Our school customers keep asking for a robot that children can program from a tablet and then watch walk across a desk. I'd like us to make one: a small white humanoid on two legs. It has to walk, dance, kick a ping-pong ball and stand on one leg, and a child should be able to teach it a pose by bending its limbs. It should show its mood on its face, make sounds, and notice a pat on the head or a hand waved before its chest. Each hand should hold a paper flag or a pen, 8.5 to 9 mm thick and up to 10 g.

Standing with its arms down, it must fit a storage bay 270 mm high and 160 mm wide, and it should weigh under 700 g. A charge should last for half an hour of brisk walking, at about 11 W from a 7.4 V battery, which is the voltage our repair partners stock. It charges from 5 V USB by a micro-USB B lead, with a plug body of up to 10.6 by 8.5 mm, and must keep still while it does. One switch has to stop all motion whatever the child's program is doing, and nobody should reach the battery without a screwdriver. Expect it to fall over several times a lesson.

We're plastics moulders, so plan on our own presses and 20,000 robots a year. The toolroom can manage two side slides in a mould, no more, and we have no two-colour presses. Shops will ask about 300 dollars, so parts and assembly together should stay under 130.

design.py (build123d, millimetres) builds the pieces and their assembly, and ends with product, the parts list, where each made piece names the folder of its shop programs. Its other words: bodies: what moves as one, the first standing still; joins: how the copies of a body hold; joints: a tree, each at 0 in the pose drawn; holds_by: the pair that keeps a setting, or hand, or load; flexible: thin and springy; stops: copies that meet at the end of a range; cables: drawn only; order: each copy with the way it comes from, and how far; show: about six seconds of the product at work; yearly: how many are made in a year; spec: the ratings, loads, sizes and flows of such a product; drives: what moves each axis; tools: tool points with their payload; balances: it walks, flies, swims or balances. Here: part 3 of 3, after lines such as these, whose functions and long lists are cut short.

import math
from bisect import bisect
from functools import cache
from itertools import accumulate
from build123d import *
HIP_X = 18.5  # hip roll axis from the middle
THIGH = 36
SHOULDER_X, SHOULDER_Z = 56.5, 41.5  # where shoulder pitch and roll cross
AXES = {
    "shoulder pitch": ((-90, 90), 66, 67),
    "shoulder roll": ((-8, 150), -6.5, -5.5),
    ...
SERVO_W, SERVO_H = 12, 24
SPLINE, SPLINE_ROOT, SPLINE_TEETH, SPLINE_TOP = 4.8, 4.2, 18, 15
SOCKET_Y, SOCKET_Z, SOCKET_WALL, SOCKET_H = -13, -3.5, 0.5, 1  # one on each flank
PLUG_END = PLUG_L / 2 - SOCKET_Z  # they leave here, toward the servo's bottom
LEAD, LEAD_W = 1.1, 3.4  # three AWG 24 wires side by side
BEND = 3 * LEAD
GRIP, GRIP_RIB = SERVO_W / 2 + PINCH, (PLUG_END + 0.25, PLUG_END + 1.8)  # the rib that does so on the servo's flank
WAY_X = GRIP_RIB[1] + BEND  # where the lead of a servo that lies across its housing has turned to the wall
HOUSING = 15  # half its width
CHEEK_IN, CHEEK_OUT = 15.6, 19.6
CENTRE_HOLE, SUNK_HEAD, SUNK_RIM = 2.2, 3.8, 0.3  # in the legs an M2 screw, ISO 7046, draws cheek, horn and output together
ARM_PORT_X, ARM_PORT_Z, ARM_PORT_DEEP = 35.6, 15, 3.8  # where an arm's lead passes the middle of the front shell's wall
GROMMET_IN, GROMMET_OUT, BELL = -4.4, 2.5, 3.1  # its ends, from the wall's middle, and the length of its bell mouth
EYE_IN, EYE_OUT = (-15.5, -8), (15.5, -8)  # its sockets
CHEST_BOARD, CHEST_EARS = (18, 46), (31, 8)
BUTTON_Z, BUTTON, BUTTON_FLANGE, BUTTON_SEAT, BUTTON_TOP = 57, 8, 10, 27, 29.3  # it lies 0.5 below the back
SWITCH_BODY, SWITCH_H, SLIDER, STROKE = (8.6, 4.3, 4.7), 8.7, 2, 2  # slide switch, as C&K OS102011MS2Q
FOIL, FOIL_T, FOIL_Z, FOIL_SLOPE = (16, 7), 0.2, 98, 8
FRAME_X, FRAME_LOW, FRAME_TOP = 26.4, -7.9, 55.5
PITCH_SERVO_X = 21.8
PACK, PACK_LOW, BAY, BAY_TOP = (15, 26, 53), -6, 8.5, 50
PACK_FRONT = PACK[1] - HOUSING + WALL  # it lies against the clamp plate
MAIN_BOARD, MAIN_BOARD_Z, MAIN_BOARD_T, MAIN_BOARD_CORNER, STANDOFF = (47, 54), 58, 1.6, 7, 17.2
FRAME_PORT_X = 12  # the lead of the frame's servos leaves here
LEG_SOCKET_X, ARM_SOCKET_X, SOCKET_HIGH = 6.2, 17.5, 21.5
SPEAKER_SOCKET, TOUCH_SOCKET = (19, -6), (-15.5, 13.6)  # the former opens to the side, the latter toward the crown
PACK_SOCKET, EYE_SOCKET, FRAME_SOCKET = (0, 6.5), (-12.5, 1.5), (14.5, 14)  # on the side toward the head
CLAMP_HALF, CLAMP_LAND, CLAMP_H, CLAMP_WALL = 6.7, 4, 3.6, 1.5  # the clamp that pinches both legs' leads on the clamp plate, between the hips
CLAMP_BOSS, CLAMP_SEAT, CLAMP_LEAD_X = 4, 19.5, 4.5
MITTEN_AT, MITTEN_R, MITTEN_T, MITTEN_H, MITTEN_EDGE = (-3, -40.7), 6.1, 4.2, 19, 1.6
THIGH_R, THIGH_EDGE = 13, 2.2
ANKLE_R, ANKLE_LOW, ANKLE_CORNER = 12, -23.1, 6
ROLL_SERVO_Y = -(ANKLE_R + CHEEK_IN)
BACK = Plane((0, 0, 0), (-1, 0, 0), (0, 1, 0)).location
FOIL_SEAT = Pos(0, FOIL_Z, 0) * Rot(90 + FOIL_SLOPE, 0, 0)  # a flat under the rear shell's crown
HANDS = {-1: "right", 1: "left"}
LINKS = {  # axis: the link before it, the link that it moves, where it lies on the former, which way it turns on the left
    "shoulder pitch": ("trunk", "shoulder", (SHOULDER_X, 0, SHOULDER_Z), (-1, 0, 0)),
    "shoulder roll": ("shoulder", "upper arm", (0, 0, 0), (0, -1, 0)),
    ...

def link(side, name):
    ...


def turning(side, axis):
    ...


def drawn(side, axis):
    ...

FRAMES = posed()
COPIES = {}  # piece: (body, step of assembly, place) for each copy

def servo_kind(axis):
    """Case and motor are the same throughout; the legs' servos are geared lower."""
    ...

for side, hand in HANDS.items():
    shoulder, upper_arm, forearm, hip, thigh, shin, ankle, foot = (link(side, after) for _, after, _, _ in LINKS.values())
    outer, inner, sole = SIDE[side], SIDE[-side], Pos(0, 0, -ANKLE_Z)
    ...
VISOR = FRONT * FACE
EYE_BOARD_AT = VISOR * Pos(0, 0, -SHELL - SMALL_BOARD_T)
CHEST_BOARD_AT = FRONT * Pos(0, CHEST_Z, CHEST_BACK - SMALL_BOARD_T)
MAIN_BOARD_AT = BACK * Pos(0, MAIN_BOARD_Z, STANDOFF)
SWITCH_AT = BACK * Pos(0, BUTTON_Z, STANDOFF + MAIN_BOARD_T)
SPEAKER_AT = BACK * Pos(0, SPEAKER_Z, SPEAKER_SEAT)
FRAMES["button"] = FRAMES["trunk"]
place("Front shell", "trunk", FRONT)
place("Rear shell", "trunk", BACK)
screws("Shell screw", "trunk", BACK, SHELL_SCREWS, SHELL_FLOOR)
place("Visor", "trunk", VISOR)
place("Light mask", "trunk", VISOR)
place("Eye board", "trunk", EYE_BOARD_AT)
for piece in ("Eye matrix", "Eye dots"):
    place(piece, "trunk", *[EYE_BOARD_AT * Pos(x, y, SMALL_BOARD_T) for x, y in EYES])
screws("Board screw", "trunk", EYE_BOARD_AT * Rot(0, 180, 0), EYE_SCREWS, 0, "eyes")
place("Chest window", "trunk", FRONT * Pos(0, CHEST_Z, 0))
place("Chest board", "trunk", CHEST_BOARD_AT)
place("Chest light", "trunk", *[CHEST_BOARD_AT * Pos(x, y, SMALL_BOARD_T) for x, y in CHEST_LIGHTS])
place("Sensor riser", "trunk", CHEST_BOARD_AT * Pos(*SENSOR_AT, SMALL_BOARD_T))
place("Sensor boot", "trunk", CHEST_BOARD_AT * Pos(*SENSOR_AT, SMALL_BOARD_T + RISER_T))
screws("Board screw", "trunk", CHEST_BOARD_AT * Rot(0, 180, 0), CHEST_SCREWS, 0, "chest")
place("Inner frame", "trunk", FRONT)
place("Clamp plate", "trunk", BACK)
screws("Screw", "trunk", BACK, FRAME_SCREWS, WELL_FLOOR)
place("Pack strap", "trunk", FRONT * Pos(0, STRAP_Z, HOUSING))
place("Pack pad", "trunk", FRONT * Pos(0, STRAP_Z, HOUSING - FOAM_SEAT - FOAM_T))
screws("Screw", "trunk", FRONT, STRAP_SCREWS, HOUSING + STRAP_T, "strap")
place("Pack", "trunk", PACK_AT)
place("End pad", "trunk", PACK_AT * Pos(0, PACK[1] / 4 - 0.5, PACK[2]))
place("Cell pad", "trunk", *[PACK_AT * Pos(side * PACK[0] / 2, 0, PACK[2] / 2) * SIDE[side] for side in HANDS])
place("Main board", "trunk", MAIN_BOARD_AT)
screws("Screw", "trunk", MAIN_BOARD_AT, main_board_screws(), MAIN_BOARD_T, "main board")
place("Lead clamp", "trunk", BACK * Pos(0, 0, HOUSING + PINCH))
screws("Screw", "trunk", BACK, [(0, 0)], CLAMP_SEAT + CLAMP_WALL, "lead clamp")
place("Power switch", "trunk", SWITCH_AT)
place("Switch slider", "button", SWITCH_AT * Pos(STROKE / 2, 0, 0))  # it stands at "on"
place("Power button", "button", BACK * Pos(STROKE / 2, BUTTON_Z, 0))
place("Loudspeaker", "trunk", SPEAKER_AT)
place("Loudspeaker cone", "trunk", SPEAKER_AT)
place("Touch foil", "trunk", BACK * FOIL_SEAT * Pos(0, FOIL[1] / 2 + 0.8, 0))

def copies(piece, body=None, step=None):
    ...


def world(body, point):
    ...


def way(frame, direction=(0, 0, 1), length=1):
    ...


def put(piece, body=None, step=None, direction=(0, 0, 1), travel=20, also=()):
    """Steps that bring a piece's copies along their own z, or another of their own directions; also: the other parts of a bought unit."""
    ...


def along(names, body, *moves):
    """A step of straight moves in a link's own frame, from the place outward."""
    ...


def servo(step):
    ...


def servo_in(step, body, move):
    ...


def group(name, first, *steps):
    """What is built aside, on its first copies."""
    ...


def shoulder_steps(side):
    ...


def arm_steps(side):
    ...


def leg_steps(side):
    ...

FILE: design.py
def trunk_steps():
    """Each lead is drawn through its window and plugged into its servo while that lies open; the limbs' leads meet the board last, from behind."""
    front, rear = (0, -45, 0), (0, 35, 0)
    return [
        {"put": ["Inner frame-1"]}, along(copies("Shoulder collar", step="front"), "trunk", rear),
        *[servo_in(link(side, "hip roll"), "trunk", rear) for side in HANDS], *shoulder_steps(-1), *shoulder_steps(1),
        along(copies("Shoulder collar", step="rear"), "trunk", rear), *put("Clamp plate", travel=35), *put("Screw", "trunk", "", travel=25),
        *leg_steps(-1), *leg_steps(1),
        group("main board", ["Main board-1"], *put("Power switch", also=["Switch slider"]), *put("Power button")),
        along(["@main board"], "trunk", rear), *put("Screw", "trunk", "main board"), *put("Lead clamp"), *put("Screw", "trunk", "lead clamp"),
        # The pack goes in from the front, and is changed with the shells and the strap off; the frame keeps the arms meanwhile
        group("pack", ["Pack-1"], *put("Cell pad"), *put("End pad")), along(["@pack"], "trunk", front),
        group("strap", ["Pack strap-1"], *put("Pack pad", direction=(0, 0, -1))),
        along(["@strap"], "trunk", front), *put("Screw", "trunk", "strap"),
        group("eyes", ["Eye board-1"], *[along([f"Eye matrix-{k}", f"Eye dots-{k}"], "trunk", way(VISOR, length=15)) for k in (1, 2)]),
        group("chest", ["Chest board-1"], *put("Chest light"), *put("Sensor riser"), *put("Sensor boot")),
        group("front", ["Front shell-1"],
              *put("Light mask"), along(["@eyes"], "trunk", way(VISOR, length=-45)), *put("Board screw", step="eyes", travel=30), *put("Visor"),
              along(["Chest window-1"], "trunk", rear), along(["@chest"], "trunk", rear), *put("Board screw", step="chest", travel=30)),
        along(["@front"], "trunk", front), *arm_steps(-1), *arm_steps(1),
        # The arms' leads are plugged at the board, and their grommets pushed into the front shell's rim
        *put("Grommet", direction=(0, 0, -1), travel=35),
        group("back", ["Rear shell-1"], *put("Loudspeaker", direction=(0, 0, -1), travel=30, also=["Loudspeaker cone"]), *put("Touch foil", travel=30)),
        along(["@back"], "trunk", (0, 45, 0)), *put("Shell screw", "trunk", travel=40),
    ]

# For its whole range an arm must be clear of the chest, and a foot square to its shin
CLEAR_FIRST = {"shoulder pitch": {"shoulder roll": 45}, "elbow": {"shoulder roll": 60}, "ankle pitch": {"ankle roll": 0}}


def joint(side, axis):
    (low, high), angle = AXES[axis][0], drawn(side, axis)
    before, after = (link(side, name) for name in LINKS[axis][:2])
    first = {link(side, other): to - drawn(side, other) for other, to in CLEAR_FIRST.get(axis, {}).items()}
    return {"name": link(side, axis), "type": "hinge", "on": before, "moves": after, "at": world(after, (0, 0, 0)),
            "axis": way(FRAMES[before], turning(side, axis)),
            "range": [low - angle, high - angle], **({"after": first} if first else {})}


def stance(right, left, seconds):
    move = {link(side, axis): angle - drawn(side, axis) for side, angles in ((-1, right), (1, left)) for axis, angle in zip(AXES, angles)}
    return {"move": move, "seconds": seconds}


# On one foot the trunk leans over it and that arm is held out, which brings the mass centre onto the ankle and spares the hip
ON_RIGHT = (30, 75, 15, -6, 26, 59, -31, -11), (65, 15, 45, 26, 13, 1, 36, 24)


def cable(*stops, side=1, d=LEAD, cores=3, finish="black rubber"):
    """Stops are a link, and a point and a direction in its frame, as on the left side."""
    flip = lambda v: (side * v[0], v[1], v[2])
    through = [[link(side, name), world(link(side, name), flip(at)), way(FRAMES[link(side, name)], flip(to))] for name, at, to in stops]
    return {"d": d, "cores": cores, "finish": finish, "through": through}


def on(frame, at, to):
    return "trunk", tuple((frame * Pos(*at)).position), way(frame, to)


def limb_leads(side):
    """Three chains a side, servo to servo. Behind each joint lies a loop that lasts for its whole range and is clamped at both ends"""
    flank, end, y, edge = (SERVO_W + LEAD) / 2, PLUG_END, -SOCKET_Y, MAIN_BOARD_Z - MAIN_BOARD[1] / 2
    pitch_x, pitch_z, turned, knee = PITCH_SERVO_X - end, SHOULDER_Z - y, flank + BEND, y - THIGH
    X, Y, LEFT, AHEAD, DOWN = (1, 0, 0), (0, 1, 0), (-1, 0, 0), (0, -1, 0), (0, 0, -1)
    clamped = [("trunk", (CLAMP_LEAD_X, HOUSING + LEAD / 2, z), DOWN) for z in (CLAMP_LAND, -CLAMP_LAND / 2)]
    gripped = [("trunk", (ARM_PORT_X + x, -ARM_PORT_DEEP, ARM_PORT_Z), X) for x in (GROMMET_IN, GROMMET_OUT - BELL)]
    runs = [
        # through the frame's top to the shoulder pitch servo
        [("trunk", (FRAME_SOCKET[0], STANDOFF - 7, MAIN_BOARD_Z + FRAME_SOCKET[1]), AHEAD), ("trunk", (FRAME_PORT_X, -8.5, FRAME_TOP + 3), DOWN),
         ("trunk", (FRAME_PORT_X, -8.5, pitch_z + 5), DOWN), ("trunk", (pitch_x, -flank, pitch_z), X)],
        # on to the hip roll servo
        [("trunk", (pitch_x, flank, pitch_z), LEFT), ("trunk", (HIP_X - flank, 7.5, pitch_z - 4.5), (0, 0.4, -1)),
         ("trunk", (HIP_X - flank, end + 4, y + 4), DOWN), ("trunk", (HIP_X - flank, end, y), AHEAD)],
        # out through its grommet to the shoulder roll servo
        [("trunk", (ARM_SOCKET_X, SOCKET_HIGH, edge), DOWN), ("trunk", (24, 18.5, 20), (0.7, -0.5, -0.5)), ("trunk", (28, 9, ARM_PORT_Z + 0.5), AHEAD),
         ("trunk", (27.7, -0.3, ARM_PORT_Z), AHEAD), *gripped, ("trunk", (39.4, 0.5, ARM_PORT_Z), Y), ("trunk", (40, 18, 17), (0.05, 1, 0.1)),
         ("trunk", (44, 33, 9), (0.3, 0.1, -0.9)), ("trunk", (53, 18, -1), (0.45, -0.9, 0)),
         ("upper arm", (GRIP - LEAD / 2, CHEEK_OUT + 1, -y), AHEAD), ("upper arm", (flank, end, -y), AHEAD)],
        # over the rear cheek to the elbow servo
        [("upper arm", (-flank, end, -y), Y), ("upper arm", (LEAD / 2 - GRIP, CHEEK_OUT, -y), Y), ("upper arm", (-2.5, 24, -17), (0.6, 0, -0.8)),
         ("upper arm", (0, 24, -29), (-0.3, 0, -1)), ("upper arm", (-9, 24, -36), (-1, 0, -0.2)),
         ("forearm", (LEAD / 2 - GRIP, CHEEK_OUT - 1, -y), AHEAD), ("forearm", (-flank, end, -y), AHEAD)],
        # under the lead clamp and through the hip gap to the hip pitch servo
        [("trunk", (LEG_SOCKET_X, SOCKET_HIGH, edge), DOWN), ("trunk", (5.5, 17.5, 18), (0, -0.3, -1)), *clamped,
         ("trunk", (CLAMP_LEAD_X, 17.5, -11), (0, 0.3, -1)),
         ("hip", (-2, 23, -26), (0.7, 0.1, -0.7)), ("thigh", (11, 21, -9), DOWN), ("thigh", (-2, 21, -21), LEFT), ("thigh", (-WAY_X, THIGH_R + 1, -y), AHEAD),
         ("thigh", (-WAY_X, turned, -y), AHEAD), ("thigh", (-GRIP_RIB[1], flank, -y), X), ("thigh", (-end, flank, -y), X)],
        # inside the thigh to the knee servo
        [("thigh", (-end, -flank, -y), LEFT), ("thigh", (-WAY_X, -flank - 1, -THIGH / 2), DOWN), ("thigh", (-end, -flank, knee), X)],
        # across the back of the shin to the ankle pitch servo
        [("thigh", (-end, flank, knee), LEFT), ("thigh", (-GRIP_RIB[1], flank, knee), LEFT), ("thigh", (-WAY_X, turned, knee), Y),
         ("thigh", (-WAY_X, THIGH_R + 0.5, knee), Y), ("shin", (7, 19, -8), DOWN), ("ankle", (-7.5, 14, 5), (-0.3, -0.7, -0.6)),
         ("ankle", (-8.5, 8.5, -2), (-0.2, -0.1, -1)), ("ankle", (-WAY_X, 7.5, BEND - y), DOWN), ("ankle", (-GRIP_RIB[1], flank, -y), X),
         ("ankle", (-end, flank, -y), X)],
        # under the toe cap to the ankle roll servo
        [("ankle", (-end, -flank, -y), LEFT), ("ankle", (-GRIP_RIB[1], -flank, -y), LEFT), ("ankle", (-WAY_X, -turned, -y), AHEAD),
         ("ankle", (-WAY_X, -ANKLE_R, -y), AHEAD), ("foot", (-5.5, -22, 9), (0.5, -0.7, 0.45)), ("foot", (-2, -31, 10.5), (0.35, -0.9, -0.2)),
         ("foot", (y - BEND, ROLL_SERVO_Y - WAY_X, flank), X), ("foot", (y, ROLL_SERVO_Y - GRIP_RIB[1], flank), Y),
         ("foot", (y, ROLL_SERVO_Y - end, flank), Y)],
    ]
    return [cable(*run, side=side) for run in runs]


def trunk_leads():
    """Pack, eyes, chest, touch foil and loudspeaker; those of the eyes, the foil and the loudspeaker are long enough to lay their shell aside"""
    up, down = (0, 0, 1), (0, 0, -1)
    return [
        cable(("trunk", (-4, -PACK_FRONT + 2, PACK_LOW + PACK[2]), (0, -1, 0.1)), ("trunk", (-4, -20, 55), up), ("trunk", (-3, -10, 63), (0.1, 1, 0.15)),
              on(MAIN_BOARD_AT, (*PACK_SOCKET, -10.5), up), d=2, finish="red rubber"),
        cable(on(MAIN_BOARD_AT, (*EYE_SOCKET, -4), down), ("trunk", (7, 4, 72), up), ("trunk", (-6, 3, 86), (-1, 0, 0)),
              ("trunk", (-20, 0, 74), (0, -0.3, -1)), on(EYE_BOARD_AT, (*EYE_IN, -4), up), d=2, cores=5),
        cable(on(EYE_BOARD_AT, (*EYE_OUT, -4), down), ("trunk", (10, -6.5, 61.5), (-1, 0, -0.15)), ("trunk", (2.5, -16, 58.5), (-0.2, -0.9, -0.4)),
              on(CHEST_BOARD_AT, (0, CHEST_BOARD[1] / 2 - 1, -2), (0, -1, 0)), d=2, cores=5),
        cable(on(MAIN_BOARD_AT, (TOUCH_SOCKET[0], TOUCH_SOCKET[1] + 2.5, 3.1), (0, 1, 0)), ("trunk", (15, 20.2, 82), up),
              ("trunk", (14, 15, 88), (-0.2, -1, 0.1)),
              on(BACK * FOIL_SEAT, (-5, FOIL[1] / 2, FOIL_T), down), d=1, cores=1),
        *[cable(on(MAIN_BOARD_AT, (SPEAKER_SOCKET[0] + 2.3, SPEAKER_SOCKET[1] + k, 3.3), (1, 0, 0)), ("trunk", (-27.5 - k, 20, 45), down),
                ("trunk", (-28 - k, 19, 15), down), ("trunk", (-22, 22, 7 - k), (1, 0.1, 0)), ("trunk", (-16 + k, 23, 15), (0.3, 0, 1)),
                on(SPEAKER_AT, (2, 9 - k, -4.1), (-1, 0, 0)), d=0.9, cores=1, finish=finish) for k, finish in ((-0.6, "red rubber"), (0.6, "black rubber"))],
    ]


def bought_servo(kind):
    ratio, _, stall, _ = SERVOS[kind]
    unit = f"{MICRO_SERVO}, {ratio}:1, {stall} N m"
    thread = {"male": False, "d": 2, "pitch": 0.4, "from": [0, 0, SPLINE_TOP], "to": [0, 0, SPLINE_TOP - 4.5]}
    return {kind: {"bought": unit, "material": "PA6-GF30", "finish": "black plastic", "grams": 12.5},
            f"{kind} output": {"bought": unit, "material": "brass", "finish": "brass", "grams": 0.7, "threads": [thread]}}


def sunk_screw(name, length, pitch):
    thread = {"male": True, "d": 2, "pitch": pitch, "from": [0, 0, 1 - SUNK_RIM - SUNK_HEAD / 2], "to": [0, 0, -length]}
    return {"bought": name, "material": "zinc steel", "finish": "zinc steel", "threads": [thread]}


def pivot_joins(side):
    """Each horn and idler with the cheek that it is pressed into."""
    hand, other = HANDS[side], HANDS[-side]
    shin = (f"Shin side {hand}", f"Shin side {other}")
    cheeks = [("Shoulder fork",), ("Shoulder fork", "Shoulder cap"), (f"Upper arm front {hand}", f"Upper arm rear {hand}"), ("Hip cheek",),
              ("Yoke outer", "Yoke inner"), shin, shin, ("Ankle front", "Ankle rear")]
    joins = []
    for axis, pieces in zip(AXES, cheeks):
        pivots = copies("Horn", step=link(side, axis)) + copies("Idler", step=link(side, axis))
        fork = next(body for body, step, _ in COPIES["Horn"] if step == link(side, axis))
        joins += [[pivot, cheek, "press"] for pivot, cheek in zip(pivots, [name for piece in pieces for name in copies(piece, fork)])]
    return joins


def servo_drive(side, axis):
    _, rated, stall, speed = SERVOS[servo_kind(axis)]
    return {"joint": link(side, axis), "by": servo(link(side, axis)), "rated": rated, "peak": stall, "speed": speed, "brake": False}


def made(name, material, finish):
    return {name: {"folder": name.lower().replace(" ", "_"), "material": material, "finish": finish}}


WHITE, BLACK, TINTED = "#f2f2f0 plastic", "#161618 plastic", "#101116 clear"
MICRO_SERVO = "serial bus micro servo 23 x 12 x 24, 7.4 V, 0.6 A, 300 deg, metal gears with slip clutch, overload cut-off"
# One motor, of 1.75 N mm at stall and 24000 rpm; the gears pass 42% of it. Each kind: ratio, rated and stall torque in N m, degrees a second
SERVOS = {"Servo": (300, 0.08, 0.22, 480), "Leg servo": (450, 0.12, 0.33, 320)}
MATRIX, SPEAKER = "LED dot matrix 5 x 7, 0.7 inch, blue", "small loudspeaker 28 x 5, 8 ohm, 1.5 W"
SWITCH = "slide switch SPDT 8.6 x 4.3, 2 mm travel, with detents, 3 N"
HANDED = lambda *names: [f"{name} {hand}" for name in names for hand in HANDS.values()]
MADE = [
    *[made(name, "ABS", WHITE) for name in ("Front shell", "Rear shell", "Inner frame", "Clamp plate", "Pack strap", "Lead clamp", "Thigh front",
                                            "Thigh rear", "Cuff", "Ankle front", "Ankle rear")],
    *[made(name, "ABS", WHITE) for name in HANDED("Upper arm front", "Upper arm rear", "Forearm", "Forearm lid", "Shoe")],
    *[made(name, "PC-ABS", WHITE) for name in ("Shoulder fork", "Shoulder cap", "Hip cheek", "Yoke outer", "Yoke inner", *HANDED("Shin side"))],
    *[made(name, "acetal (POM)", BLACK) for name in ("Horn", "Idler", "Shoulder collar")],
    *[made(name, "ABS", BLACK) for name in ("Light mask", *HANDED("Sole"))],
    made("Mitten", "TPE", "#8d9092 plastic"), made("Visor", "PC", TINTED), made("Chest window", "PC", TINTED),
    made("Power button", "TPE", WHITE), made("Sensor boot", "TPE", "black rubber"), made("Grommet", "TPE", "black rubber"),
    made("Sole pad", "rubber", "black rubber"), *[made(name, "foam", "dark grey foam") for name in ("Pack pad", "Cell pad", "End pad")],
    made("Main board", "FR4", "green"), *[made(name, "FR4", "black") for name in ("Eye board", "Chest board", "Sensor riser")],
]

product = {
    "name": "Humanoid teaching robot",
    "yearly": 20000,
    "pieces": {
        **{name: entry for piece in MADE for name, entry in piece.items()},
        **{name: entry for kind in SERVOS for name, entry in bought_servo(kind).items()},
        "Eye matrix": {"bought": MATRIX, "material": "epoxy", "finish": "black plastic", "grams": 1.6},
        "Eye dots": {"bought": MATRIX, "material": "epoxy", "finish": "#1424ff plastic", "grams": 0.1},
        "Chest light": {"bought": "LED PLCC-2 with lens, blue, 20 mA", "material": "epoxy", "finish": "#3050ff plastic", "grams": 0.04},
        "Power switch": {"bought": SWITCH, "material": "PA6", "finish": "black plastic", "grams": 0.5},
        "Switch slider": {"bought": SWITCH, "material": "acetal (POM)", "finish": "grey plastic", "grams": 0.09},
        "Loudspeaker": {"bought": SPEAKER, "material": "zinc steel", "finish": "zinc steel", "grams": 5.3},
        "Loudspeaker cone": {"bought": SPEAKER, "material": "polyester film", "finish": "black", "grams": 0.16, "flexible": True},
        "Pack": {"bought": "lithium polymer pack 2S, 7.4 V, 850 mAh, 10 A, with balancing protection board, thermistor and pull tab, 15 x 26 x 53",
                 "material": "cells in shrink sleeve", "finish": "blue plastic", "grams": 46},
        "Touch foil": {"bought": "self-adhesive copper foil electrode 16 x 7 with lead", "material": "copper", "finish": "copper", "grams": 0.1},
        "Horn screw": {"bought": "ISO7045 M2x5"},  # bought with a locking patch on its thread
        "Cheek screw": sunk_screw("countersunk screw ISO 7046 M2x8, with a locking patch", 8, 0.4),
        "Idler screw": sunk_screw("countersunk thread-forming screw for plastics 2x6", 6, -0.9),
        "Screw": {"bought": "TAPPING 1.7x6"},
        "Cap screw": {"bought": "TAPPING 1.7x12"},
        "Board screw": {"bought": "TAPPING 1.7x5"},
        "Yoke screw": {"bought": "TAPPING 1.7x25"},
        "Shell screw": {"bought": "TAPPING 2x8"},
    },
    "bodies": {body: [name for piece in COPIES for name in copies(piece, body)] for body in FRAMES},
    "joins": [
        ["Visor-1", "Front shell-1", "glue"], ["Loudspeaker-1", "Rear shell-1", "glue"],
        ["Sensor riser-1", "Chest board-1", "solder"], ["Sensor boot-1", "Sensor riser-1", "glue"],
        *pivot_joins(-1), *pivot_joins(1),
        ["Touch foil-1", "Rear shell-1", "glue"], ["Pack pad-1", "Pack strap-1", "glue"],  # foil and pads are self-adhesive
        *[[name, "Pack-1", "glue"] for name in copies("Cell pad") + copies("End pad")],
        *[[*copies("Sole pad", link(side, "foot")), f"Sole {hand}-1", "glue"] for side, hand in HANDS.items()],
        *[[name, "Eye board-1", "solder"] for name in copies("Eye matrix")],
        *[[name, "Chest board-1", "solder"] for name in copies("Chest light")],
        ["Power switch-1", "Main board-1", "solder"], ["Power button-1", "Switch slider-1", "press"],  # the soft cap is stretched on
    ],
    "joints": [
        *[joint(side, axis) for side in HANDS for axis in AXES],
        {"name": "power", "type": "slide", "on": "trunk", "moves": "button", "at": world("trunk", (0, BUTTON_TOP, BUTTON_Z)),
         "axis": way(FRAMES["trunk"] * SWITCH_AT, (1, 0, 0)), "range": [-STROKE, 0], "holds_by": ["Switch slider-1", "Power switch-1"]},
    ],
    "stops": [{"joint": "power", "at": at, "between": ["Switch slider-1", "Power switch-1"]} for at in (-STROKE, 0)],
    # On one foot a hip roll bears 0.11 N m, and for no more than half of each step
    "drives": [servo_drive(side, axis) for side in HANDS for axis in AXES],
    # A mitten doesn't close: a flag or pen is only stuck into it
    "tools": [{"on": copies("Mitten", link(side, "forearm"))[0], "at": world(link(side, "forearm"), (side * MITTEN_AT[0], 0, MITTEN_AT[1])),
               "payload_kg": 0.01} for side in HANDS],
    "balances": True,
    # Pack, 7.4 V and 10 A, by AWG 18 wires and a JST VH plug of 10 A (plus, minus, thermistor) to the main board: fuse 10 A, then a MOSFET whose
    #   gate only the slide switch turns on. So the switch cuts every drive, whatever the controller does.
    # USB, 5 V and 1 A, with a TVS array at the socket: 0.85 A to the step-up charger, which gives 0.5 A and watches the thermistor, and the rest
    #   through a diode to the 5 V rail.
    #   So the controller is awake whenever the lead is in, and shows the state of charge on the chest lights. Meanwhile that MOSFET is held
    #   off: in either position of the switch the servos rest, and the charger sees the pack alone.
    # Servo rail, 7.4 V and 10 A, straight from that MOSFET. Each servo has its own H-bridge and potentiometer, stalls at 0.6 A and lets go by
    #   itself when it stays blocked; all sixteen draw 9.6 A. Six chains of AWG 24 (plus, ground, half-duplex bus), with plugs of 4 A at the servos:
    #   each leg from the hip pitch down, 2.4 A, on a JST EH plug and a fuse of 3 A; each arm from the shoulder roll down, 1.2 A, and each side's
    #   shoulder pitch and hip roll, 1.2 A, on a JST PH plug and a fuse of 2 A. Walking draws 1.5 A in the mean, which the pack gives for half an hour.
    # Light and sound rail, 5 V and 2 A, from a step-down converter on the MOSFET: amplifier (two wires to the loudspeaker), and five wires to the
    #   eye board and on to the chest board. It needs 4.2 V, and a low pack under sixteen stalled servos still gives 5.
    # Logic rails, 3.3 V and 0.05 A, from a small regulator on each board: controller, inertial sensor, memory, touch input (one wire to the foil);
    #   the eye driver's bus; the gesture sensor.
    "cables": [*limb_leads(-1), *limb_leads(1), *trunk_leads()],
    "order": trunk_steps(),
    "show": [
        {"light": True, "seconds": 0.1},
        stance(*ON_RIGHT, 0.8),
        stance((-25, 70, 15, 1, 18, 36, -18, -11), (60, 20, 30, 6, 48, 75, -27, 10), 0.5),
        stance((20, 60, 20, -7, 11, 38, -26, -9), (-10, 25, 20, 8, 12, 1, 12, 11), 0.5),
        stance((0, 25, 20, 10, -12, 2, -18, 11), (20, 60, 20, -9, 26, 43, -21, -10), 0.5),
        stance((20, 20, 20, 6, 22, 70, -38, 12), (0, 70, 20, 0, 11, 30, -19, -12), 0.4),
        stance((45, 20, 20, 5, 5, 90, -30, 10), (-25, 70, 20, 3, 7, 30, -23, -11), 0.3),
        stance((-25, 25, 20, 5, 65, 15, 5, 10), (45, 70, 20, 3, 20, 30, -10, -11), 0.4),
        stance((0, 25, 20, 6, 40, 65, -25, 12), (30, 70, 20, 0, 14, 30, -16, -12), 0.4),
        stance((20, 25, 20, 6, -1, 3, -4, 10), (20, 60, 20, -5, 16, 38, -22, -9), 0.4),
        stance((20, 70, 20, -5, 15, 38, -22, -9), (20, 35, 20, 6, -1, 3, -4, 10), 0.5),
        stance((0, 125, 15, 9, 15, 36, -21, -11), (0, 140, 15, 9, 25, 50, -20, 15), 0.8),
        stance(*ON_RIGHT, 0.7),
        stance(*([angles[k] for angles in AXES.values()] for k in (1, 2)), 0.7),
    ],
    "spec": {"grams": 600, "volts": 7.4, "watts": 11, "run_hours": 0.5},
}
